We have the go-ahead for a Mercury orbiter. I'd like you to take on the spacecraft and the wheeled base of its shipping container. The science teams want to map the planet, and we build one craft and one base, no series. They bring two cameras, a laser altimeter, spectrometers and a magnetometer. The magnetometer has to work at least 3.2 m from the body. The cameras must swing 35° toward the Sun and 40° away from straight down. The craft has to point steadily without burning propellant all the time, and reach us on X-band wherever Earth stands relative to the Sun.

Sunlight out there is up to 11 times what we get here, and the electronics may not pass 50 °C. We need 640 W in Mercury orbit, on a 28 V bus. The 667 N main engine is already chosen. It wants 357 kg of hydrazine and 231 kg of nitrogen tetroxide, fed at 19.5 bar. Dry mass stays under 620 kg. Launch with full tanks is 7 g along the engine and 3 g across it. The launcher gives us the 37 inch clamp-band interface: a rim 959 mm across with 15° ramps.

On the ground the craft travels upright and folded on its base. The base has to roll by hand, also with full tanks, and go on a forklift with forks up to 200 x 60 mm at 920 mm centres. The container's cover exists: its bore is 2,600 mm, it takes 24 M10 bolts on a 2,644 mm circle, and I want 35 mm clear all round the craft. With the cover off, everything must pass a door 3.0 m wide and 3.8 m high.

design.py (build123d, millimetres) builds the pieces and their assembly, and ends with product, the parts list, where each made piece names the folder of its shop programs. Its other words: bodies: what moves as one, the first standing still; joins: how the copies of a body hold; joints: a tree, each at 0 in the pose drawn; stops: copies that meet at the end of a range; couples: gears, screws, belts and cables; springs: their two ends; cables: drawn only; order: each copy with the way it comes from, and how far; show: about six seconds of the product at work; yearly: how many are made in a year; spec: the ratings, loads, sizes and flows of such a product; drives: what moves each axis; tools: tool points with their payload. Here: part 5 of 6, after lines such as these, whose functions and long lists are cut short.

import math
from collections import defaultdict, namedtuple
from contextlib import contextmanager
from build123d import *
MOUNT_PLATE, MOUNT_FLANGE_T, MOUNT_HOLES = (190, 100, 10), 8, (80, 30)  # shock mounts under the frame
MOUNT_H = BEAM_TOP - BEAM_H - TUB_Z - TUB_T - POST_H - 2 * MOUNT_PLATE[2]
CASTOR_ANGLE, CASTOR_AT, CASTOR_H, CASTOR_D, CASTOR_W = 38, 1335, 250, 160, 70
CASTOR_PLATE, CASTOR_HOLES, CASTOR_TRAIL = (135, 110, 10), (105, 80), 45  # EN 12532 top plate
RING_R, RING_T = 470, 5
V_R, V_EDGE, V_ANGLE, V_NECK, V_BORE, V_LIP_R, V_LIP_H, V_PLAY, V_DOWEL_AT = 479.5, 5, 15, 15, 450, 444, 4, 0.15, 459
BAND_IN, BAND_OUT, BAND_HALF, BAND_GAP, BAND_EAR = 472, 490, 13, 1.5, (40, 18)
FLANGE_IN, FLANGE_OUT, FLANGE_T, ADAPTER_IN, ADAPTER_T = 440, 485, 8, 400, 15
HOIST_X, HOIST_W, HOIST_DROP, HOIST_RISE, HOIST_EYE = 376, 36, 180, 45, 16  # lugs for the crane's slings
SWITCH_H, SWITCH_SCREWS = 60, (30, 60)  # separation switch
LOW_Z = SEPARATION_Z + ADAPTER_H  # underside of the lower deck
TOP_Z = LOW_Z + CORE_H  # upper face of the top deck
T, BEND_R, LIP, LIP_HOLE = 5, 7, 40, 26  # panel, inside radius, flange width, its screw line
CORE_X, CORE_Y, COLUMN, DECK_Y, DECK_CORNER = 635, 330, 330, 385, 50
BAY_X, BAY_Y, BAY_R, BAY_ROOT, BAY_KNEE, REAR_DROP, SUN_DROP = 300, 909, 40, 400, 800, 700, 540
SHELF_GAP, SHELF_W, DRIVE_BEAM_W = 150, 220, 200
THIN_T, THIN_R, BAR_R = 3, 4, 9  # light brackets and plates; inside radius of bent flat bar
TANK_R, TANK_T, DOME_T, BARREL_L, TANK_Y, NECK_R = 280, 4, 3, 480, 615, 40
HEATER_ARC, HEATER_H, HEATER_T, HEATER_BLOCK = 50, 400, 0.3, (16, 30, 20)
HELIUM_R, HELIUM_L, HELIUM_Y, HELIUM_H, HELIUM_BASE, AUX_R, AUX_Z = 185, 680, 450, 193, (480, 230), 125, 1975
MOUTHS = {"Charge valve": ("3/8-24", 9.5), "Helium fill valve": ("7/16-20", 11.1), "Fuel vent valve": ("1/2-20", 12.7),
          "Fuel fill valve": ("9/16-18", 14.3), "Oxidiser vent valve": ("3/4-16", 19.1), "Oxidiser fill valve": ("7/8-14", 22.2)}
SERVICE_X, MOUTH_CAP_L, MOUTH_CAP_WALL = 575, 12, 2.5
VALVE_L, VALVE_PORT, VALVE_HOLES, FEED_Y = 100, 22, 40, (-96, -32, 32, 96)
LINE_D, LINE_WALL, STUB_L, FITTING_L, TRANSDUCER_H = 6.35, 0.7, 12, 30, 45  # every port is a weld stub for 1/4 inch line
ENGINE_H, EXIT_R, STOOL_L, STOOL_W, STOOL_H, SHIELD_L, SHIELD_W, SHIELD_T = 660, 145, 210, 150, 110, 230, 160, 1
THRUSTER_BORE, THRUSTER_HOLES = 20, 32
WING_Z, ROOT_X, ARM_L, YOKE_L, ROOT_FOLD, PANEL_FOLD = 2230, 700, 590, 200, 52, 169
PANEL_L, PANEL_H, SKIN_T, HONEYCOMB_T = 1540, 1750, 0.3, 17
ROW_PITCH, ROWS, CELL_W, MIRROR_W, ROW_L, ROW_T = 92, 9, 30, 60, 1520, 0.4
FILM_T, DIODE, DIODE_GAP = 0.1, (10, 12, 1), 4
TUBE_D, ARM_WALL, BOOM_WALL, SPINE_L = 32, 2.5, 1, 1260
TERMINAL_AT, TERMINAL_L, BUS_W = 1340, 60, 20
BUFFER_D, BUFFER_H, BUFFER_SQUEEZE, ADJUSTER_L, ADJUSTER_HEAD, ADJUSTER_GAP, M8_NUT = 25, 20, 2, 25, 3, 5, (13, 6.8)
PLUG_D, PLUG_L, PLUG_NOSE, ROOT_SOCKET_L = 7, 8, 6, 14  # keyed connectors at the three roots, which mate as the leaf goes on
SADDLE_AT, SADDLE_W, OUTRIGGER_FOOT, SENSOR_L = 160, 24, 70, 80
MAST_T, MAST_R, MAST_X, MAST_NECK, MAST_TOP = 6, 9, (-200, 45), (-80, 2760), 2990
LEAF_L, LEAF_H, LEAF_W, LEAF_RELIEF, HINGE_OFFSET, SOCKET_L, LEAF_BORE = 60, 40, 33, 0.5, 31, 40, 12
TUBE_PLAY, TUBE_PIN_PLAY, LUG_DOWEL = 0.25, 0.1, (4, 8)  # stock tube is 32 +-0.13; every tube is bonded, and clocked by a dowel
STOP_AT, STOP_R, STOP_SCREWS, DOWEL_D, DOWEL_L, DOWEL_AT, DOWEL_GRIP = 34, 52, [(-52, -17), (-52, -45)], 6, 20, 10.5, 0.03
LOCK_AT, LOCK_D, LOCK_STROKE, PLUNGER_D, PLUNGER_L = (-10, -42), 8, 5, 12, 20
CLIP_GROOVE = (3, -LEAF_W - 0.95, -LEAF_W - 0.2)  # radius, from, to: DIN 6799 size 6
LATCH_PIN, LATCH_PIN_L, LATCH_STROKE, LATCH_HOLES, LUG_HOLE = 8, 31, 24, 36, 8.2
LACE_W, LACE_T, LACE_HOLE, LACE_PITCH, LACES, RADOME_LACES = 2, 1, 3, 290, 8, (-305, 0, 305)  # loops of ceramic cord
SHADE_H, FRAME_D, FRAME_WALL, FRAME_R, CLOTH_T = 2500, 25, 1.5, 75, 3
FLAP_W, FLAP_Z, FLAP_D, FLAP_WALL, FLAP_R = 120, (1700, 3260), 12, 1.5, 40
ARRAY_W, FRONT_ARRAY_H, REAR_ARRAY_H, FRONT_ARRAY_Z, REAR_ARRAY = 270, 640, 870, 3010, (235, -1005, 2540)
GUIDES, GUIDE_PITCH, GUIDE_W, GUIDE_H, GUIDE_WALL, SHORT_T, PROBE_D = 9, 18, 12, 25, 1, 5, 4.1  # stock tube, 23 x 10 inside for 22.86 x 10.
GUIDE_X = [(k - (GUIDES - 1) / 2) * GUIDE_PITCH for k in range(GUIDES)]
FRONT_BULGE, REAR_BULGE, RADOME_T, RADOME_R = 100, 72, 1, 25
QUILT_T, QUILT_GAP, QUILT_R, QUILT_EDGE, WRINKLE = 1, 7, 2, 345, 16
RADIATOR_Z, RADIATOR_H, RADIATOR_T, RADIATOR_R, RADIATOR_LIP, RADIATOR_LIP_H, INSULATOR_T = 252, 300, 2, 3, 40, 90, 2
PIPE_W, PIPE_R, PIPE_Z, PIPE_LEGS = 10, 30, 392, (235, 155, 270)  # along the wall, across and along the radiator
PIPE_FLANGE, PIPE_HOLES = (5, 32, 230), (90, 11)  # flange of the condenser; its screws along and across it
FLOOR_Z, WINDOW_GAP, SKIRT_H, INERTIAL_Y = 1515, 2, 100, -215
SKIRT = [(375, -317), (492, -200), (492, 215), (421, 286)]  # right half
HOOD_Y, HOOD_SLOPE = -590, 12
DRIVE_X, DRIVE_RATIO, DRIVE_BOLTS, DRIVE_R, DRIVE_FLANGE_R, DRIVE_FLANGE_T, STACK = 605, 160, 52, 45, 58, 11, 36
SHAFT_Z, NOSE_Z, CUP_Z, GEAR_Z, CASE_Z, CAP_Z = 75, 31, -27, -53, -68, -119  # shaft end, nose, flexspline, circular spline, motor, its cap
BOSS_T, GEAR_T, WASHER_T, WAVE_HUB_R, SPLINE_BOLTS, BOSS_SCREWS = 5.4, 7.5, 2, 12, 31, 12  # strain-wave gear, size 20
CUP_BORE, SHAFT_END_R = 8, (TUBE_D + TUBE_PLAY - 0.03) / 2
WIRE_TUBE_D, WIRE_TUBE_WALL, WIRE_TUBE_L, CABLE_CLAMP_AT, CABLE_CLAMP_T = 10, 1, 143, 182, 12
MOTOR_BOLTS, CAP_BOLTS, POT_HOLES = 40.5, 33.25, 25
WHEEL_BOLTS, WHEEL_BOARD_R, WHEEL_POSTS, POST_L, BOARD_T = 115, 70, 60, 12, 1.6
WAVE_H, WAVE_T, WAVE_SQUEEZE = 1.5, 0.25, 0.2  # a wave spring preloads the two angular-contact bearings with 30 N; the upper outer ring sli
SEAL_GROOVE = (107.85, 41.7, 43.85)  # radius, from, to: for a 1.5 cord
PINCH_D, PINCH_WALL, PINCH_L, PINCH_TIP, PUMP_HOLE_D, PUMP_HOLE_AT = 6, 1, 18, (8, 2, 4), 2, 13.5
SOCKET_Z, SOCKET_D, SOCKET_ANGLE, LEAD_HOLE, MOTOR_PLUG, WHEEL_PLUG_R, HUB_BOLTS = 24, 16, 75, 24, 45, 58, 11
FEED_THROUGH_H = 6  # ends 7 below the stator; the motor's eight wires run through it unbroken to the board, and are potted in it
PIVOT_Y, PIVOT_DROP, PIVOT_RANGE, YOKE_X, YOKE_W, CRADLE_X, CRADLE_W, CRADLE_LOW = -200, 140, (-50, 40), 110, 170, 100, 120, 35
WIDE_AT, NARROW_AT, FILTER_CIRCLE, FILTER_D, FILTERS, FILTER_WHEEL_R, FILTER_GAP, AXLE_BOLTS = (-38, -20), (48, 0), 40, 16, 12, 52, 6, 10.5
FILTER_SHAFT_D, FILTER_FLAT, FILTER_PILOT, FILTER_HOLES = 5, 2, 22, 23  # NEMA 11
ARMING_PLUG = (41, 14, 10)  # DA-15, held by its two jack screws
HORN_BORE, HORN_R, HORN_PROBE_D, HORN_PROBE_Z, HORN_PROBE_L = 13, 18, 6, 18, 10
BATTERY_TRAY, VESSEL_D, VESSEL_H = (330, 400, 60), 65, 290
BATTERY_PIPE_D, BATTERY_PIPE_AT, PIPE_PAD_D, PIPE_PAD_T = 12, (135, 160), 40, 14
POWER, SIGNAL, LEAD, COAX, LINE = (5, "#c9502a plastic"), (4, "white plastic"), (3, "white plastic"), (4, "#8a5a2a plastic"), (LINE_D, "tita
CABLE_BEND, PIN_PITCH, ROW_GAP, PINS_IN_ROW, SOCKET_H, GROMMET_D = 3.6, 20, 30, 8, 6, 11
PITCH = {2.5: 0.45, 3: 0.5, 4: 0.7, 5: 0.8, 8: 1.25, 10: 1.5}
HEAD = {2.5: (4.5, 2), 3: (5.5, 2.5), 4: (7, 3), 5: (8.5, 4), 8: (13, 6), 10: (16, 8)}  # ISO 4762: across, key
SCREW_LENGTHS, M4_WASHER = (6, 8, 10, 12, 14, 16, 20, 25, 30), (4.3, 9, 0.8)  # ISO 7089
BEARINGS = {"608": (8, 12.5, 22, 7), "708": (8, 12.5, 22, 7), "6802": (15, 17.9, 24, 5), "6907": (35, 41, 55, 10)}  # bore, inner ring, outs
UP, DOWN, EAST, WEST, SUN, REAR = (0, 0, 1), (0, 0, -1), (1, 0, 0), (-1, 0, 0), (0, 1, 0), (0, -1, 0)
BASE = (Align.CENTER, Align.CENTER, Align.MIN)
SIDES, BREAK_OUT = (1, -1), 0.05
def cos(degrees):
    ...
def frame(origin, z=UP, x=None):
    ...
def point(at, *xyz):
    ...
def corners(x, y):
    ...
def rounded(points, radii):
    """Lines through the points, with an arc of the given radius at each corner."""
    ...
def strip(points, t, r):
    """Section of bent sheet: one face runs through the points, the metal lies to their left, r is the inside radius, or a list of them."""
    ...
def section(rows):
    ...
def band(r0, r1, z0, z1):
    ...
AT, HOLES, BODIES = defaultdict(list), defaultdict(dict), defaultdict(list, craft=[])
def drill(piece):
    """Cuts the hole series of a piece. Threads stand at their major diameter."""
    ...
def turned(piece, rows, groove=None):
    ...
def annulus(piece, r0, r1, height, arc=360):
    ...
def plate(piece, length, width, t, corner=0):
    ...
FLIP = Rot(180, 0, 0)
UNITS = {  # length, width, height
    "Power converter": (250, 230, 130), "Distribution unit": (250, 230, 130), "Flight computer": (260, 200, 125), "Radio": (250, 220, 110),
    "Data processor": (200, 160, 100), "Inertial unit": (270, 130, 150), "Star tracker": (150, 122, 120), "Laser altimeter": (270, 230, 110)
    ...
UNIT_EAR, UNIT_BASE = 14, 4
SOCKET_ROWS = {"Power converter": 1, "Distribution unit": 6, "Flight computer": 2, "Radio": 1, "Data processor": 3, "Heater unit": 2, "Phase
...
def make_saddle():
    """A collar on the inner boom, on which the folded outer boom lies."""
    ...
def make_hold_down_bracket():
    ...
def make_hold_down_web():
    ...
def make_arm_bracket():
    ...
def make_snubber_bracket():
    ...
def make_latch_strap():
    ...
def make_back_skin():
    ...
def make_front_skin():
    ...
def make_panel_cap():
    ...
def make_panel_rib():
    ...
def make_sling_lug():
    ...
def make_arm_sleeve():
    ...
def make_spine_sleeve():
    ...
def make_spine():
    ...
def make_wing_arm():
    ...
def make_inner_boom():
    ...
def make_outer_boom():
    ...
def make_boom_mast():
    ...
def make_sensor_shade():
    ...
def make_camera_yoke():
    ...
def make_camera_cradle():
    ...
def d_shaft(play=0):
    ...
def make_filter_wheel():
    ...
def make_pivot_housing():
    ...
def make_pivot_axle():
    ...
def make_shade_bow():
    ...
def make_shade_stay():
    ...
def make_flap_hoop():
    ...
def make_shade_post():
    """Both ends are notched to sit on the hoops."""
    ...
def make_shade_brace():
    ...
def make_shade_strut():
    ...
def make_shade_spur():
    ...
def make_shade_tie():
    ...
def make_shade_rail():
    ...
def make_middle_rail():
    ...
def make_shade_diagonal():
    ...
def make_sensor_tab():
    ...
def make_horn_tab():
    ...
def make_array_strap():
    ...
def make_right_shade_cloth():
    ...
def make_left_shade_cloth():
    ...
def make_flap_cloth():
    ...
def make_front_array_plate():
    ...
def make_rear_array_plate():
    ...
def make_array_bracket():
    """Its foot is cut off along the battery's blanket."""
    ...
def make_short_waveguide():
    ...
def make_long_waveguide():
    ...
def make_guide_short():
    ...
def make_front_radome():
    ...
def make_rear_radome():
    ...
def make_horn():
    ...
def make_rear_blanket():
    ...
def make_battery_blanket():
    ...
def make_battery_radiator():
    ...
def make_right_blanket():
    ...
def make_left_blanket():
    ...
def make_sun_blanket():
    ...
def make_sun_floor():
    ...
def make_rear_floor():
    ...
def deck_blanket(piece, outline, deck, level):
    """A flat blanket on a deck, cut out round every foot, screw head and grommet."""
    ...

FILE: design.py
def make_deck_blanket():
    """It reaches out to the edges of the two tank bays' blankets; the valve skirt and the battery's blanket stand in its opening."""
    half = [(BAY_X + 2, -BAY_Y), (QUILT_EDGE - 13, -BAY_Y), (QUILT_EDGE + 22, -DECK_Y - 1), (CORE_X - DECK_CORNER, -DECK_Y - 1), (CORE_X, DECK_CORNER - DECK_Y),
            (CORE_X, DECK_Y - DECK_CORNER), (CORE_X - DECK_CORNER, DECK_Y + 1), (QUILT_EDGE + 5, DECK_Y + 1), (BAY_X + 2, BAY_Y)]
    opening = [(BAY_X + 2, SKIRT[0][1]), *SKIRT]
    with BuildSketch() as outline:
        add(Face(Wire.make_polygon(half + [(-x, y) for x, y in half[::-1] + opening] + opening[::-1])))
        with Locations(*corners(HOIST_X, CORE_Y + T / 2)):
            Rectangle(HOIST_W + 2 * WINDOW_GAP, T + 2 * WINDOW_GAP, mode=Mode.SUBTRACT)
    return deck_blanket("Deck blanket", outline.sketch, "Top deck", TOP_Z)


def make_instrument_blanket():
    return deck_blanket("Instrument blanket", Face(Wire.make_circle(ADAPTER_IN - WINDOW_GAP)), "Lower deck", LOW_Z)


def corner_blanket(s):
    with BuildSketch() as outline:
        with Locations((s * CORE_X / 2, 0)):
            Rectangle(CORE_X, 2 * CORE_Y)
        Circle(FLANGE_OUT + WINDOW_GAP, mode=Mode.SUBTRACT)
    return deck_blanket(f"{hand(s).title()} corner blanket", outline.sketch, "Lower deck", LOW_Z)


def make_right_corner_blanket():
    return corner_blanket(1)


def make_left_corner_blanket():
    return corner_blanket(-1)


def make_valve_skirt():
    with BuildPart() as part:
        extrude(strip(skirt_line(), QUILT_T, QUILT_R), SKIRT_H, UP)
        drill("Valve skirt")
    return part.part


def valve_lid(s):
    """Half of the lid, cut out round the engine's stool and the inertial unit."""
    with BuildPart() as part:
        extrude(Face(Wire.make_polygon([(0, SKIRT[0][1]), *[(s * x, y) for x, y in SKIRT], (0, SKIRT[-1][1])])), QUILT_T, UP)
        for y, (width, length) in ((0, (STOOL_W, STOOL_L + 2 * T)), (INERTIAL_Y, UNITS["Inertial unit"][:2])):
            with Locations((0, y)):
                Box(width + 2 * WINDOW_GAP, length + 2 * WINDOW_GAP, 4 * QUILT_T, mode=Mode.SUBTRACT)
        drill(f"{hand(s).title()} valve lid")
    return part.part


def make_right_valve_lid():
    return valve_lid(1)


def make_left_valve_lid():
    return valve_lid(-1)


# ================================================================ Bought parts, to their outside sizes
def make_screw(size, length):
    across, key = HEAD[size]
    with BuildPart() as part:
        revolve(section([(0, -length), (size / 2, -length, 0.6 * PITCH[size]), (size / 2, 0), (across / 2, 0), (across / 2, size, size / 10), (0, size)]), Axis.Z)
        with BuildSketch(Plane.XY.offset(size)):
            RegularPolygon(key / 2, 6, major_radius=False)
        extrude(amount=-0.55 * size, mode=Mode.SUBTRACT)
    return part.part


def make_bearing(size, ring):
    hole, inner, outside, width = BEARINGS[size]
    return annulus("", hole / 2, inner / 2, width) if ring == "inner" else annulus("", inner / 2 + 0.05, outside / 2, width)


def make_angular_bearing(ring):
    hole, inner, outside, width = BEARINGS["708"]
    r, far = (inner / 2, hole / 2) if ring == "inner" else (inner / 2 + 0.05, outside / 2)
    return turned("", [(far, 0, 0.3), (r, 0), (r, 1.5), (r + 2, 2), (r + 2, width - 2), (r, width - 1.5), (r, width), (far, width, 0.3)])


def make_e_clip():
    with BuildPart() as part:
        with BuildSketch():
            Circle(6)
            Circle(CLIP_GROOVE[0], mode=Mode.SUBTRACT)
            Rectangle(5.3, 6, align=(Align.CENTER, Align.MAX), mode=Mode.SUBTRACT)
        extrude(amount=0.7)
    return part.part


def make_wheel_seal():
    with BuildPart() as part:
        Torus(SEAL_GROOVE[0] + 0.75, 0.75)
    return part.part


def make_pinch_tube():
    """Its end is pressed flat and cold-welded once the wheel is pumped down."""
    with BuildPart() as part:
        Cylinder(PINCH_D / 2, PINCH_L, align=BASE)
        Cylinder(PINCH_D / 2 - PINCH_WALL, PINCH_L - PINCH_WALL, align=BASE, mode=Mode.SUBTRACT)
        with Locations((0, 0, PINCH_L)):
            Box(*PINCH_TIP, align=BASE)
    return part.part


def make_wave_spring():
    rise, steps = (WAVE_H + WAVE_SQUEEZE - WAVE_T) / 2, 36
    rings = [[point(Rot(0, 0, k * 360 / steps), r, 0, z + rise * (1 + cos(3 * k * 360 / steps))) for r, z in ((9.4, 0), (10.9, 0), (10.9, WAVE_T), (9.4, WAVE_T))]
             for k in range(steps)]
    quads = [(one[k - 1], one[k], other[k], other[k - 1]) for one, other in zip(rings, rings[1:] + rings[:1]) for k in range(4)]
    return Solid(Shell([Face(Wire.make_polygon(three)) for a, b, c, d in quads for three in ((a, b, c), (a, c, d))])).fix()


def lacing(outline):
    """A loop of flat cord round the outline."""
    with BuildPart() as part:
        with BuildSketch(Plane.XZ):
            add(outline(LACE_T))
            add(outline(0), mode=Mode.SUBTRACT)
        extrude(amount=LACE_W / 2, both=True)
    return part.part


def round_tube(d):
    """The section of a tube with the cloth on it, grown by a margin."""
    def outline(margin):
        with BuildSketch() as sketch:
            Circle(d / 2 + margin)
            Rectangle(d + 2 * margin, d / 2 + CLOTH_T + margin, align=(Align.CENTER, Align.MIN))
        return sketch.sketch
    return outline


def round_radome(margin):
    with BuildSketch() as sketch:
        Ellipse(ARRAY_W / 2 + margin, FRONT_BULGE + margin)
        split(bisect_by=Plane.XZ, keep=Keep.BOTTOM)
        Rectangle(ARRAY_W + 2 * margin, T + margin, align=(Align.CENTER, Align.MAX))
    return sketch.sketch


def make_washer():
    return annulus("", M4_WASHER[0] / 2, M4_WASHER[1] / 2, M4_WASHER[2])


def make_nut():
    with BuildPart() as part:
        with BuildSketch():
            RegularPolygon(M8_NUT[0] / 2, 6, major_radius=False)
            Circle(4, mode=Mode.SUBTRACT)
        extrude(amount=M8_NUT[1])
    return part.part


def make_adjuster():
    with BuildPart() as part:
        revolve(section([(0, -ADJUSTER_L), (4, -ADJUSTER_L, 0.7), (4, 0), (BUFFER_D / 2, 0), (BUFFER_D / 2, ADJUSTER_HEAD), (0, ADJUSTER_HEAD)]), Axis.Z)
        with BuildSketch(Plane.XY.offset(-ADJUSTER_L)):
            RegularPolygon(2, 6, major_radius=False)
        extrude(amount=4, mode=Mode.SUBTRACT)
    return part.part


def make_set_screw():
    with BuildPart() as part:
        revolve(section([(0, -4), (1.5, -4, 0.36), (1.5, 0), (0, 0)]), Axis.Z)
        with BuildSketch():
            RegularPolygon(0.75, 6, major_radius=False)
        extrude(amount=-1.56, mode=Mode.SUBTRACT)
    return part.part


def make_dowel(d=DOWEL_D, length=DOWEL_L):
    return turned("", [(0, 0), (d / 2, 0, d / 10), (d / 2, length, d / 10), (0, length)])

def make_root_plug():
    nose, body = PLUG_D / 2 - 0.05, LEAF_BORE / 2 - 0.05
    return turned("", [(0, -PLUG_NOSE), (nose, -PLUG_NOSE, 0.5), (nose, 0), (body, 0), (body, PLUG_L, 0.5), (0, PLUG_L)])


def make_root_socket(d, length, flange=0):
    """Its mouth is at z = 0."""
    back = [(0, -length - flange), (d / 2 + flange, -length - flange), (d / 2 + flange, -length)] if flange else [(0, -length)]
    return turned("", [*back, (d / 2, -length), (d / 2, 0), (PLUG_D / 2, 0, 0.3), (PLUG_D / 2, -PLUG_NOSE), (0, -PLUG_NOSE)])


def make_plunger():
    r, floor = LOCK_D / 2 + 0.05, -PLUNGER_L + 4
    return turned("", [(0, -PLUNGER_L), (PLUNGER_D / 2 - 0.03, -PLUNGER_L, 0.5), (PLUNGER_D / 2 - 0.03, 0), (r, 0), (r, floor + 2 + LOCK_STROKE),
                       (r + 0.8, floor + 2 + LOCK_STROKE), (r + 0.8, floor), (0, floor)])


def make_plunger_pin():
    r, floor = LOCK_D / 2, -PLUNGER_L + 4
    return turned("", [(0, floor), (r + 0.8, floor), (r + 0.8, floor + 2), (r, floor + 2), (r, LEAF_RELIEF, 0.8), (0, LEAF_RELIEF)])


def make_feed_through():
    return turned("", [(SIGNAL[0] / 2, -2), (5, -2), (5, 0), (2.97, 0), (2.97, FEED_THROUGH_H), (SIGNAL[0] / 2, FEED_THROUGH_H)])


def make_cable_clamp():
    with BuildPart() as part:
        with BuildSketch():
            Circle(8)
            Polygon((0, 8), (-SHELF_GAP / 2, 20), (-SHELF_GAP / 2, -20), (0, -8), align=None)
            Circle(POWER[0] / 2, mode=Mode.SUBTRACT)
        extrude(amount=CABLE_CLAMP_T / 2, both=True)
    return part.part


def make_bus_strip():
    """A flat cable along the diodes at the ends of the cell rows, with a tail round the edge of the panel to the terminal box."""
    front, edge, end = 2 * SKIN_T + HONEYCOMB_T + FILM_T, PANEL_L / 2, TERMINAL_AT + TERMINAL_L - YOKE_L - PANEL_L / 2
    with BuildPart() as part:
        with BuildSketch(Plane.XZ):
            Polygon((ROW_L / 2, front + ROW_T), (ROW_L / 2, front), (edge, front), (edge, 0), (end, 0), (end, -ROW_T),
                    (edge + ROW_T, -ROW_T), (edge + ROW_T, front + ROW_T), align=None)
        extrude(amount=BUS_W / 2, both=True)
        with Locations((ROW_L / 2 + DIODE_GAP, 0, front)):
            Box(edge - ROW_L / 2 - DIODE_GAP - 1, 2 * ROWS * ROW_PITCH + CELL_W, ROW_T, align=(Align.MIN, Align.CENTER, Align.MIN))
    return part.part


def make_return_strip():
    """It joins the inboard ends of the cell rows, and runs down the middle of the panel to the second core of the bus strip."""
    with BuildPart() as part:
        Box(ROW_L, BUS_W, ROW_T, align=BASE)
        with Locations((-ROW_L / 2, 0)):
            Box((PANEL_L - ROW_L) / 2 - 2, 2 * ROWS * ROW_PITCH + CELL_W, ROW_T, align=(Align.MAX, Align.CENTER, Align.MIN))
    return part.part


def make_castor_top():
    with BuildPart() as part:
        Box(*CASTOR_PLATE, align=(Align.CENTER, Align.CENTER, Align.MAX))
        with Locations((0, 0, -20)):
            Cylinder(42, 10, align=BASE)
            Cylinder(15.05, 15, align=BASE, mode=Mode.SUBTRACT)
        drill("Castor top")
    return part.part


def make_castor_fork():
    axle = CASTOR_D / 2 - CASTOR_H
    with BuildPart() as part:
        with Locations((0, 0, -32)):
            Cylinder(42, 12, align=BASE)
            Cylinder(15, 26, align=BASE)
        with BuildSketch(Plane.YZ):
            Polygon((-45, -32), (CASTOR_TRAIL - 22, axle - 20), (CASTOR_TRAIL + 22, axle - 20), (60, -32), align=None)
        extrude(amount=CASTOR_W / 2 + 8, both=True)
        with Locations((0, 0, -CASTOR_H)):
            Box(CASTOR_W + 2, 2 * CASTOR_D, CASTOR_H - 40, align=BASE, mode=Mode.SUBTRACT)
        with Locations((0, CASTOR_TRAIL, axle)):
            Cylinder(10, CASTOR_W + 16, rotation=(0, 90, 0))
        with Locations((0, CASTOR_D / 2 + 5, -36)):  # brake pedal
            Box(50, 70, 5)
    return part.part


def make_castor_wheel():
    return turned("", [(10.05, -CASTOR_W / 2), (CASTOR_D / 2, -CASTOR_W / 2, 10), (CASTOR_D / 2, CASTOR_W / 2, 10), (10.05, CASTOR_W / 2)])


def make_clamp_band():
    """The flanks of its groove bear on both ramps and wedge the rings together; its floor stays clear of their rims."""
    floor = V_R + BAND_GAP
    half = [(floor, ramp(floor)), (BAND_IN, ramp(BAND_IN)), (BAND_IN, BAND_HALF), (BAND_OUT, BAND_HALF)]
    with BuildPart() as part:
        revolve(section(half + [(r, -z) for r, z in half[::-1]]), Axis.Z, 180)
        with Locations(*[(s * (BAND_OUT - 4 + BAND_EAR[0] / 2), BAND_EAR[1] / 2, 0) for s in SIDES]):
            Box(*BAND_EAR, 2 * BAND_HALF)
        Box(3 * BAND_OUT, 4, 4 * BAND_HALF, mode=Mode.SUBTRACT)
        drill("Clamp band")
    return part.part


def make_separation_switch():
    """It stands in the adapter, and its plunger on the lip of the ring below."""
    with BuildPart() as part:
        revolve(Rot(0, 0, -2) * band(V_LIP_R - 4, RING_R - RING_T, V_NECK, V_NECK + SWITCH_H), Axis.Z, 4)
        with Locations((V_LIP_R + 2.5, 0, V_LIP_H)):
            Cylinder(2, V_NECK, align=BASE)
        drill("Separation switch")
    return part.part


def make_shock_mount():
    """A rubber block between two steel flanges that cross."""
    with BuildPart() as part:
        Box(MOUNT_PLATE[1], MOUNT_PLATE[0], MOUNT_FLANGE_T, align=BASE)
        Cylinder(MOUNT_PLATE[1] / 2 - 2, MOUNT_H, align=BASE)
        with Locations((0, 0, MOUNT_H - MOUNT_FLANGE_T)):
            Box(*MOUNT_PLATE[:2], MOUNT_FLANGE_T, align=BASE)
        drill("Shock mount")
    return part.part


def make_unit(piece):
    """A flanged box with its sockets, and the barrels, baffles or sphere that stand on it."""
    length, width, height = UNITS[piece]
    barrels = {"Star tracker": [(0, 0, 42, 60, 190)], "Laser altimeter": [(x, y, 42, 54, 150) for x, y in corners(57, 57)] + [(0, 0, 14, 20, 120)],
               "Optical spectrometer": [(-60, 0, 35, 35, 90), (70, 0, 20, 25, 40)], "X-ray spectrometer": [(x, 0, 25, 25, 70) for x in (-56, 0, 56)],
               "Gamma-ray spectrometer": [(0, 0, 70, 70, 120)], "Particle spectrometer": [(0, 0, 45, 45, 35)], "Plasma spectrometer": [(0, 0, 40, 22, 50)],
               "Sun sensor": [(0, 0, 14, 20, 8)], "Umbilical panel": [(22, 0, 20, 20, 16)]}.get(piece, [])
    with BuildPart() as part:
        Box(length, width, UNIT_BASE, align=BASE)
        if height:
            Box(length - 2 * UNIT_EAR, width, height, align=BASE)
            if piece in SOCKET_ROWS:
                with Locations((0, 0, height)), GridLocations(0, ROW_GAP, 1, SOCKET_ROWS[piece]):
                    Box(PINS_IN_ROW * PIN_PITCH - 4, 12, SOCKET_H, align=BASE)
            elif piece in ("Feed bar", "Beam former"):
                with Locations(*[port * Pos(0, 0, -SOCKET_H) for port in PORTS[piece]]):
                    Cylinder(4, SOCKET_H, align=BASE)
            elif piece != "Sun sensor":
                with Locations((0, width / 2, 25)):
                    Box(40, 2 * SOCKET_H, 12)
        else:
            Cylinder(70, 40, align=BASE)
            with Locations((0, 0, AUX_R + 10)):
                Sphere(AUX_R)
            stubs(PORTS[piece][:2], 30)
            with Locations(PORTS[piece][2]):
                Box(12, 20, 12, align=(Align.CENTER, Align.CENTER, Align.MAX))
        if piece in ("Phase shifter", "Feed bar"):
            with Locations(*[(x, 0, 0) for x in GUIDE_X]):
                Cylinder(PROBE_D / 2 - 0.05, T + GUIDE_WALL, align=(Align.CENTER, Align.CENTER, Align.MAX))
                Cylinder(0.65, T + GUIDE_WALL + 7, align=(Align.CENTER, Align.CENTER, Align.MAX))
        for x, y, r0, r1, high in barrels:
            rows = [(0, 0), (r0, 0), (r1, high), (r1 - 2, high), ((r0 + r1) / 2 - 2, high / 2), (0, high / 2)]
            add(Solid.revolve(section(rows), 360, Axis.Z).moved(Pos(x, y, height)))
        drill(piece)
    return part.part


def make_battery():
    """Eleven two-cell nickel-hydrogen vessels in sleeves on one plate."""
    places = [((k - (n - 1) / 2) * 76, y) for y, n in ((-68, 4), (0, 3), (68, 4)) for k in range(n)]
    with BuildPart() as part:
        Box(310, 240, 14, align=BASE)
        with Locations(*places):
            Cylinder(VESSEL_D / 2, VESSEL_H - VESSEL_D / 2, align=BASE)
            with Locations((0, 0, VESSEL_H - VESSEL_D / 2)):
                Cone(VESSEL_D / 2, 12, VESSEL_D / 2, align=BASE)
        with Locations((0, 110, 20)):
            Box(54, 14, 12)
        drill("Battery")
    return part.part


def make_heat_pipe(s):
    """Square in section; its origin is the corner between the evaporator and the leg across."""
    wall, across, down = PIPE_LEGS
    points = [(-wall, 0, 0), (0, 0, 0), (0, -s * across, 0), (0, -s * across, -down)]
    with BuildPart() as part:
        with BuildSketch(Plane.YZ.offset(-wall)):
            Rectangle(PIPE_W, PIPE_W)
        sweep(path=Wire(rounded(points, [PIPE_R] * 2)))
        with Locations((PIPE_W / 2, -s * across, -down)):
            Box(*PIPE_FLANGE, align=(Align.MAX, Align.CENTER, Align.MIN))
        drill(f"{hand(s).title()} heat pipe")
    return part.part


def make_battery_pipe(s):
    piece, length = battery_pipe(s * BATTERY_PIPE_AT[1])
    with BuildPart() as part:
        Cylinder(BATTERY_PIPE_D / 2, length, align=BASE)
        Cylinder(PIPE_PAD_D / 2, PIPE_PAD_T, align=BASE)
        with Locations((0, 0, length)):
            Cylinder(PIPE_PAD_D / 2, 2 * PIPE_PAD_T)
        split(bisect_by=Plane(Pos(0, 0, length) * Rot(HOOD_SLOPE, 0, 0)), keep=Keep.BOTTOM)
        drill(piece)
    return part.part


def make_helium_vessel():
    with BuildPart() as part:
        with BuildSketch(Plane.XY.offset(HELIUM_H)):
            SlotOverall(HELIUM_L, 2 * HELIUM_R)
            split(bisect_by=Plane.XZ)
        revolve(axis=Axis((0, 0, HELIUM_H), EAST))
        Box(*HELIUM_BASE, T, align=BASE)
        with GridLocations(HELIUM_L / 3 - 20, 0, 2, 1):
            Box(20, HELIUM_BASE[1] - 20, 60, align=BASE)
        with Locations((0, 10 - HELIUM_BASE[1] / 2, 0)):
            Box(40, 20, VALVE_PORT + 10, align=BASE)
        stubs(PORTS["Helium vessel"], STUB_L + 2)
        drill("Helium vessel")
    return part.part


def make_valve(piece):
    """An in-line valve with weld stubs for 6.35 line, and its coil, dome, squib or stem."""
    tops = {"Latch valve": [(0, 13, 62)], "Regulator": [(-17, 14, 75), (17, 14, 75)], "Pyro valve": [(0, 8, 58)], "Check valve": [],
            **{name: [(0, 9, 45)] for name in MOUTHS}}[piece]
    with BuildPart() as part:
        Box(30, VALVE_HOLES + 14, UNIT_BASE, align=BASE)
        Box(66, 30, VALVE_PORT + 12, align=BASE)
        with Locations(frame((0, 0, VALVE_PORT), EAST)):
            Cylinder(LINE_D / 2, VALVE_L)
        for x, r, high in tops:
            with Locations((x, 0, 0)):
                Cylinder(r, high, align=BASE)
        with Locations(frame((0, 0, VALVE_PORT), EAST)):
            Cylinder(LINE_D / 2 - LINE_WALL, VALVE_L, mode=Mode.SUBTRACT)
        if piece in MOUTHS:  # the threaded mouth and its cap
            mouth = Plane((-VALVE_L / 2 - 2, 0, VALVE_PORT), z_dir=EAST)
            with Locations(mouth):
                Cylinder(MOUTHS[piece][1] / 2, 2 * MOUTH_CAP_L, align=BASE)
            with BuildSketch(mouth):
                RegularPolygon(MOUTHS[piece][1] / 2 + MOUTH_CAP_WALL, 6, major_radius=False)
            extrude(amount=MOUTH_CAP_L)
        drill(piece)
    return part.part


def stubs(ports, length=STUB_L):
    """Weld stubs that end at the ports, with their bores."""
    for radius, mode in ((LINE_D / 2, Mode.ADD), (LINE_D / 2 - LINE_WALL, Mode.SUBTRACT)):
        add([Solid.make_cylinder(radius, length, Plane(port * FLIP)) for port in ports], mode=mode)


def make_fitting(piece):
    """A weld tee; a transducer has its can on the branch."""
    with BuildPart() as part:
        with Locations((0, 0, VALVE_PORT)):
            Box(10, 10, 10)
            if piece == "Transducer":
                with Locations((0, 0, 5)):
                    Cylinder(9, TRANSDUCER_H - 5, align=BASE)
        stubs(PORTS[piece][:3 if piece == "Tee" else 2], FITTING_L / 2)
    return part.part


def make_manifold():
    """A tube with shut ends and a stub for each line; the block at one end feeds the heater tape of the lines."""
    with BuildPart() as part:
        with Locations((22, 0, 0)):
            Cylinder(8, 230, rotation=(90, 0, 0))
        with Locations(PORTS["Manifold"][-1]):
            Box(12, 12, 14, align=(Align.CENTER, Align.CENTER, Align.MAX))
        stubs([frame((0, y, 0), WEST) for y in FEED_Y], 20)
        stubs(PORTS["Manifold"][:-1], 17)
        with Locations((22, 0, 0)):
            Cylinder(5, 220, rotation=(90, 0, 0), mode=Mode.SUBTRACT)
    return part.part


def make_tank_heater():
    with BuildPart() as part:
        revolve(Rot(0, 0, -HEATER_ARC / 2) * band(TANK_R, TANK_R + HEATER_T, -HEATER_H / 2, HEATER_H / 2), Axis.Z, HEATER_ARC)
        with Locations((TANK_R + HEATER_T / 2, 0, HEATER_H / 2)):
            Box(*HEATER_BLOCK, align=(Align.MIN, Align.CENTER, Align.MAX))
    return part.part


def make_engine():
    top = ENGINE_H - STOOL_H
    bell = [(17, 150), (52, 215), (92, 310), (124, 425), (EXIT_R, top)]
    with BuildPart() as part:
        with BuildSketch(Plane.XZ):
            with BuildLine():
                Spline(*bell)
                Spline(*[(r - 2, z) for r, z in bell])
                Line(bell[-1], (EXIT_R - 2, top))
                Polyline(bell[0], (26, 125), (26, 0), (0, 0), (0, 30), (22, 30), (22, 122), (15, 150))
            make_face()
        revolve(axis=Axis.Z)
        Box(92, 92, 40, align=BASE)
        with Locations((-16, 0, -45), (16, 0, -45)):
            Cylinder(14, 45, align=BASE)
        stubs(PORTS["Engine"][:2], STUB_L + 2)
        drill("Engine")
    return part.part


def make_small_thruster():
    with BuildPart() as part:
        revolve(section([(0, -50), (9, -50, 2), (9, 0), (5, 3), (5, 16), (11, 18), (11, 38), (3, 44), (9, 62), (8, 62), (1, 45), (0, 45)]), Axis.Z)
        with BuildSketch():
            SlotOverall(THRUSTER_HOLES + 12, 24)
        extrude(amount=3)
        drill("Small thruster")
    return part.part


def make_large_thruster():
    """Its valve and catalyst bed lie level, and the nozzle turns upward."""
    with BuildPart() as part:
        Box(62, 40, UNIT_BASE, align=BASE)
        Box(34, 40, 36, align=BASE)
        with Locations(frame((0, -30, 20), SUN)):
            Cylinder(13, 70, align=BASE)
            Cylinder(7, 90, align=BASE)
        with Locations((0, 85, 20)):
            Cylinder(15, 54, rotation=(90, 0, 0))
        add(Solid.revolve(section([(0, 0), (6, 0), (5, 22), (19, 70), (18, 70), (3, 24), (0, 24)]), 360, Axis.Z).moved(Pos(0, 98, 20)))
        drill("Large thruster")
    return part.part


def make_flexspline():
    floor, rim = CUP_Z - BOSS_T, GEAR_Z - GEAR_T
    return turned("Flexspline", [(CUP_BORE, CUP_Z), (16, CUP_Z), (16, floor + 1), (25.5, floor + 1), (25.5, rim), (24.5, rim), (24.5, floor), (CUP_BORE, floor)])


def make_circular_spline():
    return turned("Circular spline", [(25.6, GEAR_Z), (34.99, GEAR_Z), (34.99, GEAR_Z - GEAR_T), (25.6, GEAR_Z - GEAR_T)])


def make_wave_generator():
    return turned("Wave generator", [(7.52, GEAR_Z + 8), (WAVE_HUB_R, GEAR_Z + 8), (WAVE_HUB_R, GEAR_Z), (24.4, GEAR_Z), (24.4, GEAR_Z - GEAR_T), (7.52, GEAR_Z - GEAR_T)])


def make_potentiometer():
    with BuildPart() as part:
        with BuildSketch():
            SlotOverall(2 * POT_HOLES + 10, 14)
        extrude(amount=3)
        Cylinder(20, 12, align=BASE)
        Cylinder(8.05, 12, align=BASE, mode=Mode.SUBTRACT)
        drill("Potentiometer")
    return part.part


def make_wheel_socket():
    return turned("", [(0, -12), (SOCKET_D / 2 - 0.05, -12), (SOCKET_D / 2 - 0.05, 0), (11, 0), (11, 3), (8, 3), (8, 14), (0, 14)])


def make_horn_probe():
    wall = HORN_BORE - HORN_R
    return turned("", [(0, wall - 8), (0.65, wall - 8), (0.65, wall), (HORN_PROBE_D / 2, wall, 0.3), (HORN_PROBE_D / 2, 0), (4, 0), (4, HORN_PROBE_L), (0, HORN_PROBE_L)])


def make_pin_puller():
    with BuildPart() as part:
        with BuildSketch():
            SlotOverall(LATCH_HOLES + 12, 24)
        extrude(amount=UNIT_BASE)
        Cylinder(12, 55, align=BASE)
        revolve(section([(0, 0), (LATCH_PIN / 2 + 0.05, 0), (LATCH_PIN / 2 + 0.05, 8), (7, 8), (7, 12 + LATCH_STROKE), (0, 12 + LATCH_STROKE)]), Axis.Z,
                mode=Mode.SUBTRACT)
        drill("Pin puller")
    return part.part


def make_puller_pin():
    return turned("", [(0, -LATCH_PIN_L), (LATCH_PIN / 2, -LATCH_PIN_L, 1), (LATCH_PIN / 2, 8), (6.95, 8), (6.95, 12), (0, 12)])


def make_magnetometer():
    with BuildPart() as part:
        Box(50, 46, SENSOR_L, align=BASE)
        with Locations((0, 0, -25)):
            Cylinder(TUBE_D / 2 - BOOM_WALL - 0.05, 25, align=BASE)
    return part.part


def make_pivot_actuator():
    with BuildPart() as part:
        Box(64, 64, UNIT_BASE, align=BASE)
        Cylinder(30, 62, align=BASE)
        Cylinder(15.05, 20, align=BASE, mode=Mode.SUBTRACT)
        drill("Pivot actuator")
    return part.part


def make_pivot_output():
    return turned("Pivot output", [(0, CRADLE_X - YOKE_X - T), (15, CRADLE_X - YOKE_X - T), (15, 19.9), (0, 19.9)])


def camera_head(piece, side, height, lens, reach):
    with BuildPart() as part:
        Box(side, side, height, align=BASE)
        revolve(section([(0, 0), (lens, 0), (lens, -reach), (lens - 2, -reach), (lens - 2, -reach / 2), (0, -reach / 2)]), Axis.Z)
        drill(piece)
    return part.part


def make_filter_motor():
    with BuildPart() as part:
        Box(28, 28, 32, align=BASE)
        Cylinder(FILTER_PILOT / 2, 4)
        Cylinder(FILTER_SHAFT_D / 2 + 0.05, 40, mode=Mode.SUBTRACT)
        drill("Filter motor")
    return part.part


def make_filter_motor_shaft():
    with BuildPart() as part:
        Cylinder(FILTER_SHAFT_D / 2, 19.9, align=BASE)
        extrude(d_shaft(), 20, DOWN)
    return part.part


def make_grommet():
    return turned("", [(4, -T - 1), (5, -T - 1), (GROMMET_D / 2 + 0.6, -T), (GROMMET_D / 2, -T), (GROMMET_D / 2, 0), (7, 0), (7, 1, 0.3), (4, 1, 0.3)])

def copies(piece, shape):
    return [at * shape for at in AT[piece]]


def made(folder, material, finish, **more):
    return {"folder": folder, "material": material, "finish": finish, **more}


def bought(piece, what, grams, finish, **more):
    threads = [{"male": False, "d": h.d, "pitch": PITCH[h.d], "from": h.at, "to": Vector(h.at) + Vector(h.along) * h.depth}
               for h in HOLES[piece].values() if h.tap]
    return {"bought": what, "grams": grams, "finish": finish, **({"threads": threads} if threads else {}), **more}


def service_valve(piece, what, grams):
    return bought(piece, f"{what}, with a capped {MOUTHS[piece][0]} flare mouth", grams, "titanium")


if __name__ == "__main__":
    assembly = Compound(children=[
        *copies("Tub floor", make_tub_floor()),  # Tub floor
        *copies("Tub wall", make_tub_wall()),  # Tub wall
        *copies("Tub rim", make_tub_rim()),  # Tub rim
        *copies("Fork pocket", make_fork_pocket()),  # Fork pocket
        *copies("Stand post", make_stand_post()),  # Stand post
        *copies("Mount plate", make_mount_plate()),  # Mount plate
        *copies("Shock mount", make_shock_mount()),  # Shock mount
        *copies("Cross beam", make_cross_beam()),  # Cross beam
        *copies("Side beam", make_side_beam()),  # Side beam
        *copies("Stand table", make_stand_table()),  # Stand table
        *copies("Pedestal", make_pedestal()),  # Pedestal
        *copies("Ring flange", make_ring_flange()),  # Ring flange
        *copies("Test ring", make_test_ring()),  # Test ring
        *copies("Stand ring", make_stand_ring()),  # Stand ring
        *copies("Castor gusset", make_castor_gusset()),  # Castor gusset
        *copies("Castor plate", make_castor_plate()),  # Castor plate
        *copies("Castor top", make_castor_top()),  # Castor top
        *copies("Castor fork", make_castor_fork()),  # Castor fork
        *copies("Castor wheel", make_castor_wheel()),  # Castor wheel
        *copies("Screw M10x20", make_screw(10, 20)),  # Screw M10x20
        *copies("Screw M8x16", make_screw(8, 16)),  # Screw M8x16
        *copies("Screw M10x30", make_screw(10, 30)),  # Screw M10x30
        *copies("Separation ring", make_separation_ring()),  # Separation ring
        *copies("Adapter shell", make_adapter_shell()),  # Adapter shell
        *copies("Adapter plate", make_adapter_plate()),  # Adapter plate
        *copies("Adapter gusset", make_adapter_gusset()),  # Adapter gusset
        *copies("Separation switch", make_separation_switch()),  # Separation switch
        *copies("Lower deck", make_lower_deck()),  # Lower deck
        *copies("Screw M5x12", make_screw(5, 12)),  # Screw M5x12
        *copies("Tank barrel", make_tank_barrel()),  # Tank barrel
        *copies("Tank baffle", make_tank_baffle()),  # Tank baffle
        *copies("Standpipe", make_standpipe()),  # Standpipe
        *copies("Tank dome", make_tank_dome()),  # Tank dome
        *copies("Tank boss", make_tank_boss()),  # Tank boss
        *copies("Vortex vane", make_vortex_vane()),  # Vortex vane
        *copies("Centre rail", make_centre_rail()),  # Centre rail
        *copies("Side rail", make_side_rail()),  # Side rail
        *copies("Tank heater", make_tank_heater()),  # Tank heater
        *copies("Sun wall", make_sun_wall()),  # Sun wall
        *copies("Screw M5x10", make_screw(5, 10)),  # Screw M5x10
        *copies("Rear wall", make_rear_wall()),  # Rear wall
        *copies("Corner post", make_corner_post()),  # Corner post
        *copies("Cross wall", make_cross_wall()),  # Cross wall
        *copies("Wheel wedge", make_wheel_wedge()),  # Wheel wedge
        *copies("Washer M4", make_washer()),  # Washer M4
        *copies("Screw M4x10", make_screw(4, 10)),  # Screw M4x10
        *copies("Wheel base", make_wheel_base()),  # Wheel base
        *copies("Standoff", annulus("", 1.5, 2.1, POST_L)),  # Standoff
        *copies("Wheel board", make_wheel_board()),  # Wheel board
        *copies("Screw M3x6", make_screw(3, 6)),  # Screw M3x6
        *copies("Wheel housing", make_wheel_housing()),  # Wheel housing
        *copies("Bearing cap", make_bearing_cap()),  # Bearing cap
        *copies("Feed-through", make_feed_through()),  # Feed-through
        *copies("Screw M4x12", make_screw(4, 12)),  # Screw M4x12
        *copies("Wheel socket", make_wheel_socket()),  # Wheel socket
        *copies("Bearing 708 outer", make_angular_bearing("outer")),  # Bearing 708 outer
        *copies("Bearing 708 inner", make_angular_bearing("inner")),  # Bearing 708 inner
        *copies("Wave spring", make_wave_spring()),  # Wave spring
        *copies("Bearing 608 outer", make_bearing("608", "outer")),  # Bearing 608 outer
        *copies("Bearing 608 inner", make_bearing("608", "inner")),  # Bearing 608 inner
        *copies("Wheel stator", annulus("", 18.3, 29.97, 12)),  # Wheel stator
        *copies("Wheel shaft", make_wheel_shaft()),  # Wheel shaft
        *copies("Wheel magnets", annulus("", 6, 18, 12)),  # Wheel magnets
        *copies("Flywheel", make_flywheel()),  # Flywheel
        *copies("Screw M3x14", make_screw(3, 14)),  # Screw M3x14
        *copies("Wheel seal", make_wheel_seal()),  # Wheel seal
        *copies("Wheel cover", make_wheel_cover()),  # Wheel cover
        *copies("Wheel plug", make_wheel_plug()),  # Wheel plug
        *copies("Pinch tube", make_pinch_tube()),  # Pinch tube
        *copies("Screw M3x8", make_screw(3, 8)),  # Screw M3x8
        *copies("Latch valve", make_valve("Latch valve")),  # Latch valve
        *copies("Tee", make_fitting("Tee")),  # Tee
        *copies("Transducer", make_fitting("Transducer")),  # Transducer
        *copies("Screw M4x8", make_screw(4, 8)),  # Screw M4x8
        *copies("Manifold", make_manifold()),  # Manifold
        *copies("Flight computer", make_unit("Flight computer")),  # Flight computer
        *copies("Case base", make_case_base()),  # Case base
        *copies("Drive board", make_drive_board()),  # Drive board
        *copies("Case cover", make_case_cover()),  # Case cover
        *copies("Screw M3x10", make_screw(3, 10)),  # Screw M3x10
        *copies("Power converter", make_unit("Power converter")),  # Power converter
        *copies("Distribution unit", make_unit("Distribution unit")),  # Distribution unit
        *copies("Drive beam", make_drive_beam()),  # Drive beam
        *copies("Shelf", make_shelf()),  # Shelf
        *copies("Cable clamp", make_cable_clamp()),  # Cable clamp
        *copies("Drive housing", make_drive_housing()),  # Drive housing
        *copies("Bearing 6907 outer", make_bearing("6907", "outer")),  # Bearing 6907 outer
        *copies("Bearing 6907 inner", make_bearing("6907", "inner")),  # Bearing 6907 inner
        *copies("Drive spacer", make_drive_spacer()),  # Drive spacer
        *copies("Output shaft", make_output_shaft()),  # Output shaft
        *copies("Dowel", make_dowel()),  # Dowel
        *copies("Root socket", make_root_socket(WIRE_TUBE_D, ROOT_SOCKET_L)),  # Root socket
        *copies("Shaft washer", make_shaft_washer()),  # Shaft washer
        *copies("Flexspline", make_flexspline()),  # Flexspline
        *copies("Screw M5x14", make_screw(5, 14)),  # Screw M5x14
        *copies("Circular spline", make_circular_spline()),  # Circular spline
        *copies("Screw M3x12", make_screw(3, 12)),  # Screw M3x12
        *copies("Motor housing", make_motor_housing()),  # Motor housing
        *copies("Bearing 6802 outer", make_bearing("6802", "outer")),  # Bearing 6802 outer
        *copies("Bearing 6802 inner", make_bearing("6802", "inner")),  # Bearing 6802 inner
        *copies("Stepper stator", annulus("", 18.3, 29.97, STACK)),  # Stepper stator
        *copies("Rotor shaft", make_rotor_shaft()),  # Rotor shaft
        *copies("Stepper rotor", annulus("", 8.5, 18, STACK)),  # Stepper rotor
        *copies("Motor cap", make_motor_cap()),  # Motor cap
        *copies("Wave generator", make_wave_generator()),  # Wave generator
        *copies("Set screw", make_set_screw()),  # Set screw
        *copies("Wire tube", make_wire_tube()),  # Wire tube
        *copies("Potentiometer", make_potentiometer()),  # Potentiometer
        *copies("Potentiometer wiper", annulus("", WIRE_TUBE_D / 2 + 0.05, 8, 12)),  # Potentiometer wiper
        *copies("Screw M5x16", make_screw(5, 16)),  # Screw M5x16
        *copies("Auxiliary tank", make_unit("Auxiliary tank")),  # Auxiliary tank
        *copies("Data processor", make_unit("Data processor")),  # Data processor
        *copies("Radio", make_unit("Radio")),  # Radio
        *copies("Heater unit", make_unit("Heater unit")),  # Heater unit
        *copies("Right heat pipe", make_heat_pipe(1)),  # Right heat pipe
        *copies("Left heat pipe", make_heat_pipe(-1)),  # Left heat pipe
        *copies("Tank foot", make_tank_foot()),  # Tank foot
        *copies("Tank strut", make_tank_strut()),  # Tank strut
        *copies("Strut pad", make_strut_pad()),  # Strut pad
        *copies("Pad", make_pad()),  # Pad
        *copies("Slip boss", make_slip_boss()),  # Slip boss
        *copies("Sun bay", make_sun_bay()),  # Sun bay
        *copies("Beam former", make_unit("Beam former")),  # Beam former
        *copies("Cleat", make_cleat()),  # Cleat
        *copies("Rear bay", make_rear_bay()),  # Rear bay
        *copies("Top deck", make_top_deck()),  # Top deck
        *copies("Hoist lug", make_hoist_lug()),  # Hoist lug
        *copies("Camera yoke", make_camera_yoke()),  # Camera yoke
        *copies("Camera cradle", make_camera_cradle()),  # Camera cradle
        *copies("Pivot actuator", make_pivot_actuator()),  # Pivot actuator
        *copies("Pivot output", make_pivot_output()),  # Pivot output
        *copies("Pivot axle", make_pivot_axle()),  # Pivot axle
        *copies("Pivot housing", make_pivot_housing()),  # Pivot housing
        *copies("Filter motor", make_filter_motor()),  # Filter motor
        *copies("Filter motor shaft", make_filter_motor_shaft()),  # Filter motor shaft
        *copies("Screw M2.5x6", make_screw(2.5, 6)),  # Screw M2.5x6
        *copies("Wide camera", camera_head("Wide camera", 44, 60, 10, 7)),  # Wide camera
        *copies("Narrow camera", camera_head("Narrow camera", 60, 100, 25, 62)),  # Narrow camera
        *copies("Filter wheel", make_filter_wheel()),  # Filter wheel
        *copies("Filter", annulus("", 0, FILTER_D / 2, THIN_T)),  # Filter
        *copies("Laser altimeter", make_unit("Laser altimeter")),  # Laser altimeter
        *copies("Optical spectrometer", make_unit("Optical spectrometer")),  # Optical spectrometer
        *copies("X-ray spectrometer", make_unit("X-ray spectrometer")),  # X-ray spectrometer
        *copies("Thruster angle", make_thruster_angle()),  # Thruster angle
        *copies("Small thruster", make_small_thruster()),  # Small thruster
        *copies("Horn", make_horn()),  # Horn
        *copies("Horn probe", make_horn_probe()),  # Horn probe
        *copies("Umbilical panel", make_unit("Umbilical panel")),  # Umbilical panel
        *copies("Arming plug", plate("Arming plug", *ARMING_PLUG, 3)),  # Arming plug
        *copies("Engine stool", make_engine_stool()),  # Engine stool
        *copies("Engine", make_engine()),  # Engine
        *copies("Engine shield", make_engine_shield()),  # Engine shield
        *copies("Screw M4x6", make_screw(4, 6)),  # Screw M4x6
        *copies("Thruster module", make_thruster_module()),  # Thruster module
        *copies("Large thruster", make_large_thruster()),  # Large thruster
        *copies("Regulator", make_valve("Regulator")),  # Regulator
        *copies("Check valve", make_valve("Check valve")),  # Check valve
        *copies("Pyro valve", make_valve("Pyro valve")),  # Pyro valve
        *copies("Helium vessel", make_helium_vessel()),  # Helium vessel
        *copies("Charge valve", make_valve("Charge valve")),  # Charge valve
        *copies("Helium fill valve", make_valve("Helium fill valve")),  # Helium fill valve
        *copies("Fuel vent valve", make_valve("Fuel vent valve")),  # Fuel vent valve
        *copies("Fuel fill valve", make_valve("Fuel fill valve")),  # Fuel fill valve
        *copies("Oxidiser vent valve", make_valve("Oxidiser vent valve")),  # Oxidiser vent valve
        *copies("Oxidiser fill valve", make_valve("Oxidiser fill valve")),  # Oxidiser fill valve
        *copies("Inertial unit", make_unit("Inertial unit")),  # Inertial unit
        *copies("Star tracker", make_unit("Star tracker")),  # Star tracker
        *copies("Particle spectrometer", make_unit("Particle spectrometer")),  # Particle spectrometer
        *copies("Plasma spectrometer", make_unit("Plasma spectrometer")),  # Plasma spectrometer
        *copies("Battery tray", make_battery_tray()),  # Battery tray
        *copies("Battery", make_battery()),  # Battery
        *copies("Short battery pipe", make_battery_pipe(-1)),  # Short battery pipe
        *copies("Long battery pipe", make_battery_pipe(1)),  # Long battery pipe
        *copies("Clamp band", make_clamp_band()),  # Clamp band
        *copies("Right blanket", make_right_blanket()),  # Right blanket
        *copies("Left blanket", make_left_blanket()),  # Left blanket
        *copies("Radiator", make_radiator()),  # Radiator
        *copies("Insulator", annulus("", M4_WASHER[0] / 2, 6, INSULATOR_T)),  # Insulator
        *copies("Rear blanket", make_rear_blanket()),  # Rear blanket
        *copies("Sun blanket", make_sun_blanket()),  # Sun blanket
        *copies("Sun floor", make_sun_floor()),  # Sun floor
        *copies("Rear floor", make_rear_floor()),  # Rear floor
        *copies("Instrument blanket", make_instrument_blanket()),  # Instrument blanket
        *copies("Right corner blanket", make_right_corner_blanket()),  # Right corner blanket
        *copies("Left corner blanket", make_left_corner_blanket()),  # Left corner blanket
        *copies("Deck blanket", make_deck_blanket()),  # Deck blanket
        *copies("Valve skirt", make_valve_skirt()),  # Valve skirt
        *copies("Right valve lid", make_right_valve_lid()),  # Right valve lid

        *copies("Left valve lid", make_left_valve_lid()),  # Left valve lid
        *copies("Thruster stool", make_thruster_stool()),  # Thruster stool
        *copies("Gamma-ray spectrometer", make_unit("Gamma-ray spectrometer")),  # Gamma-ray spectrometer
        *copies("Neutron spectrometer", make_unit("Neutron spectrometer")),  # Neutron spectrometer
        *copies("Sun sensor", make_unit("Sun sensor")),  # Sun sensor
        *copies("Array bracket", make_array_bracket()),  # Array bracket
        *copies("Rear array plate", make_rear_array_plate()),  # Rear array plate
        *copies("Long waveguide", make_long_waveguide()),  # Long waveguide
        *copies("Guide short", make_guide_short()),  # Guide short
        *copies("Phase shifter", make_unit("Phase shifter")),  # Phase shifter
        *copies("Rear radome", make_rear_radome()),  # Rear radome
        *copies("Boom mast", make_boom_mast()),  # Boom mast
        *copies("Mast socket", make_root_socket(GROMMET_D - 0.1, SOCKET_L + MAST_T, 2)),  # Mast socket
        *copies("Latch strap", make_latch_strap()),  # Latch strap
        *copies("Outrigger", make_outrigger()),  # Outrigger
        *copies("Hinge leaf", make_hinge_leaf()),  # Hinge leaf
        *copies("Hinge bush", make_hinge_bush()),  # Hinge bush
        *copies("Plunger", make_plunger()),  # Plunger
        *copies("Plunger pin", make_plunger_pin()),  # Plunger pin
        *copies("Spring 90", make_spring(90)),  # Spring 90
        *copies("Spring arbor", make_spring_arbor()),  # Spring arbor
        *copies("Stop plate", make_stop_plate()),  # Stop plate
        *copies("Hinge pin", make_hinge_pin()),  # Hinge pin
        *copies("E-clip", make_e_clip()),  # E-clip
        *copies("Stop pin", make_dowel()),  # Stop pin
        *copies("Root plug", make_root_plug()),  # Root plug
        *copies("Inner boom", make_inner_boom()),  # Inner boom
        *copies("Saddle", make_saddle()),  # Saddle
        *copies("Spring 180", make_spring(180)),  # Spring 180
        *copies("Outer boom", make_outer_boom()),  # Outer boom
        *copies("Latch lug", make_latch_lug()),  # Latch lug
        *copies("Lug dowel", make_dowel(*LUG_DOWEL)),  # Lug dowel
        *copies("Sensor shade", make_sensor_shade()),  # Sensor shade
        *copies("Magnetometer", make_magnetometer()),  # Magnetometer
        *copies("Latch clevis", make_latch_clevis()),  # Latch clevis
        *copies("Pin puller", make_pin_puller()),  # Pin puller
        *copies("Puller pin", make_puller_pin()),  # Puller pin
        *copies("Battery blanket", make_battery_blanket()),  # Battery blanket
        *copies("Battery radiator", make_battery_radiator()),  # Battery radiator
        *copies("Screw M5x8", make_screw(5, 8)),  # Screw M5x8
        *copies("Shade bow", make_shade_bow()),  # Shade bow
        *copies("Shade post", make_shade_post()),  # Shade post
        *copies("Shade brace", make_shade_brace()),  # Shade brace
        *copies("Shade strut", make_shade_strut()),  # Shade strut
        *copies("Shade spur", make_shade_spur()),  # Shade spur
        *copies("Shade tie", make_shade_tie()),  # Shade tie
        *copies("Shade rail", make_shade_rail()),  # Shade rail
        *copies("Middle rail", make_middle_rail()),  # Middle rail
        *copies("Shade diagonal", make_shade_diagonal()),  # Shade diagonal
        *copies("Sensor tab", make_sensor_tab()),  # Sensor tab
        *copies("Shade stay", make_shade_stay()),  # Shade stay
        *copies("Flap hoop", make_flap_hoop()),  # Flap hoop
        *copies("Array strap", make_array_strap()),  # Array strap
        *copies("Horn tab", make_horn_tab()),  # Horn tab
        *copies("Front array plate", make_front_array_plate()),  # Front array plate
        *copies("Short waveguide", make_short_waveguide()),  # Short waveguide
        *copies("Feed bar", make_unit("Feed bar")),  # Feed bar
        *copies("Front radome", make_front_radome()),  # Front radome
        *copies("Radome lacing", lacing(round_radome)),  # Radome lacing
        *copies("Right shade cloth", make_right_shade_cloth()),  # Right shade cloth
        *copies("Lacing", lacing(round_tube(FRAME_D))),  # Lacing
        *copies("Flap cloth", make_flap_cloth()),  # Flap cloth
        *copies("Flap lacing", lacing(round_tube(FLAP_D))),  # Flap lacing
        *copies("Left shade cloth", make_left_shade_cloth()),  # Left shade cloth
        *copies("Hold-down bracket", make_hold_down_bracket()),  # Hold-down bracket
        *copies("Hold-down web", make_hold_down_web()),  # Hold-down web
        *copies("Arm bracket", make_arm_bracket()),  # Arm bracket
        *copies("Snubber bracket", make_snubber_bracket()),  # Snubber bracket
        *copies("Adjuster", make_adjuster()),  # Adjuster
        *copies("Nut M8", make_nut()),  # Nut M8
        *copies("Buffer", annulus("", 0, BUFFER_D / 2, BUFFER_H)),  # Buffer
        *copies("Back skin", make_back_skin()),  # Back skin
        *copies("Honeycomb", plate("", PANEL_L, PANEL_H, HONEYCOMB_T)),  # Honeycomb
        *copies("Front skin", make_front_skin()),  # Front skin
        *copies("Insulating film", plate("", PANEL_L, PANEL_H, FILM_T)),  # Insulating film
        *copies("Cell row", plate("", ROW_L, CELL_W, ROW_T)),  # Cell row
        *copies("String diode", plate("", *DIODE)),  # String diode
        *copies("Mirror row", plate("", ROW_L, MIRROR_W, ROW_T)),  # Mirror row
        *copies("Panel rib", make_panel_rib()),  # Panel rib
        *copies("Spine", make_spine()),  # Spine
        *copies("Spine sleeve", make_spine_sleeve()),  # Spine sleeve
        *copies("Sling lug", make_sling_lug()),  # Sling lug
        *copies("Wing terminal", plate("", TERMINAL_L, 50, 36, 4)),  # Wing terminal
        *copies("Bus strip", make_bus_strip()),  # Bus strip
        *copies("Return strip", make_return_strip()),  # Return strip
        *copies("Panel cap", make_panel_cap()),  # Panel cap
        *copies("Spring 169", make_spring(169)),  # Spring 169
        *copies("Wing arm", make_wing_arm()),  # Wing arm
        *copies("Arm sleeve", make_arm_sleeve()),  # Arm sleeve
        *copies("Spring 52", make_spring(52)),  # Spring 52
        *copies("Screw M5x25", make_screw(5, 25)),  # Screw M5x25
        *copies("Screw M4x14", make_screw(4, 14)),  # Screw M4x14
        *copies("Grommet", make_grommet()),  # Grommet
    ])

STAND_GRAMS = 323000
product = {
    "name": "Mercury orbiter on its container base",
    "yearly": 1,
    "pieces": {
        "Tub floor": made("tub_floor", "aluminium 5052-H32", "#8c877e paint"),
        "Tub wall": made("tub_wall", "aluminium 5052-H32", "#eeeae2 paint"),
        "Tub rim": made("tub_rim", "aluminium 5052-H32", "#eeeae2 paint"),
        "Fork pocket": made("fork_pocket", "aluminium 6061-T6", "#eeeae2 paint"),
        "Stand post": made("stand_post", "aluminium 6061-T6", "#eeeae2 paint"),
        "Mount plate": made("mount_plate", "aluminium 5052-H32", "#eeeae2 paint"),
        "Shock mount": bought("Shock mount", "flanged shock mount 96 x 74, 400 kg", 1600, "black rubber"),
        "Cross beam": made("cross_beam", "aluminium 6061-T6", "#8c877e paint"),
        "Side beam": made("side_beam", "aluminium 6061-T6", "#eeeae2 paint"),
        "Stand table": made("stand_table", "aluminium 5052-H32", "#eeeae2 paint"),
        "Pedestal": made("pedestal", "aluminium 5052-H32", "#8c877e paint"),
        "Ring flange": made("ring_flange", "aluminium 5052-H32", "aluminium"),
        "Test ring": made("test_ring", "aluminium 5052-H32", "#8c877e paint"),
        "Stand ring": made("stand_ring", "aluminium 6061-T6", "aluminium"),
        "Castor gusset": made("castor_gusset", "aluminium 5052-H32", "#eeeae2 paint"),
        "Castor plate": made("castor_plate", "aluminium 5052-H32", "#eeeae2 paint"),
        "Castor top": bought("Castor top", "swivel castor 160 x 70 with cast nylon wheel and total brake, 900 kg", 1500, "#eeeae2 paint"),
        "Castor fork": bought("Castor fork", "swivel castor 160 x 70 with cast nylon wheel and total brake, 900 kg", 2700, "#eeeae2 paint"),
        "Castor wheel": bought("Castor wheel", "swivel castor 160 x 70 with cast nylon wheel and total brake, 900 kg", 1500, "white plastic"),
        "Screw M10x20": {"bought": "ISO4762 M10x20", "finish": "stainless steel"},
        "Screw M8x16": {"bought": "ISO4762 M8x16", "finish": "stainless steel"},
        "Screw M10x30": {"bought": "ISO4762 M10x30", "finish": "stainless steel"},
        "Separation ring": made("separation_ring", "aluminium 6061-T6", "aluminium"),
        "Adapter shell": made("adapter_shell", "aluminium 5052-H32", "aluminium"),
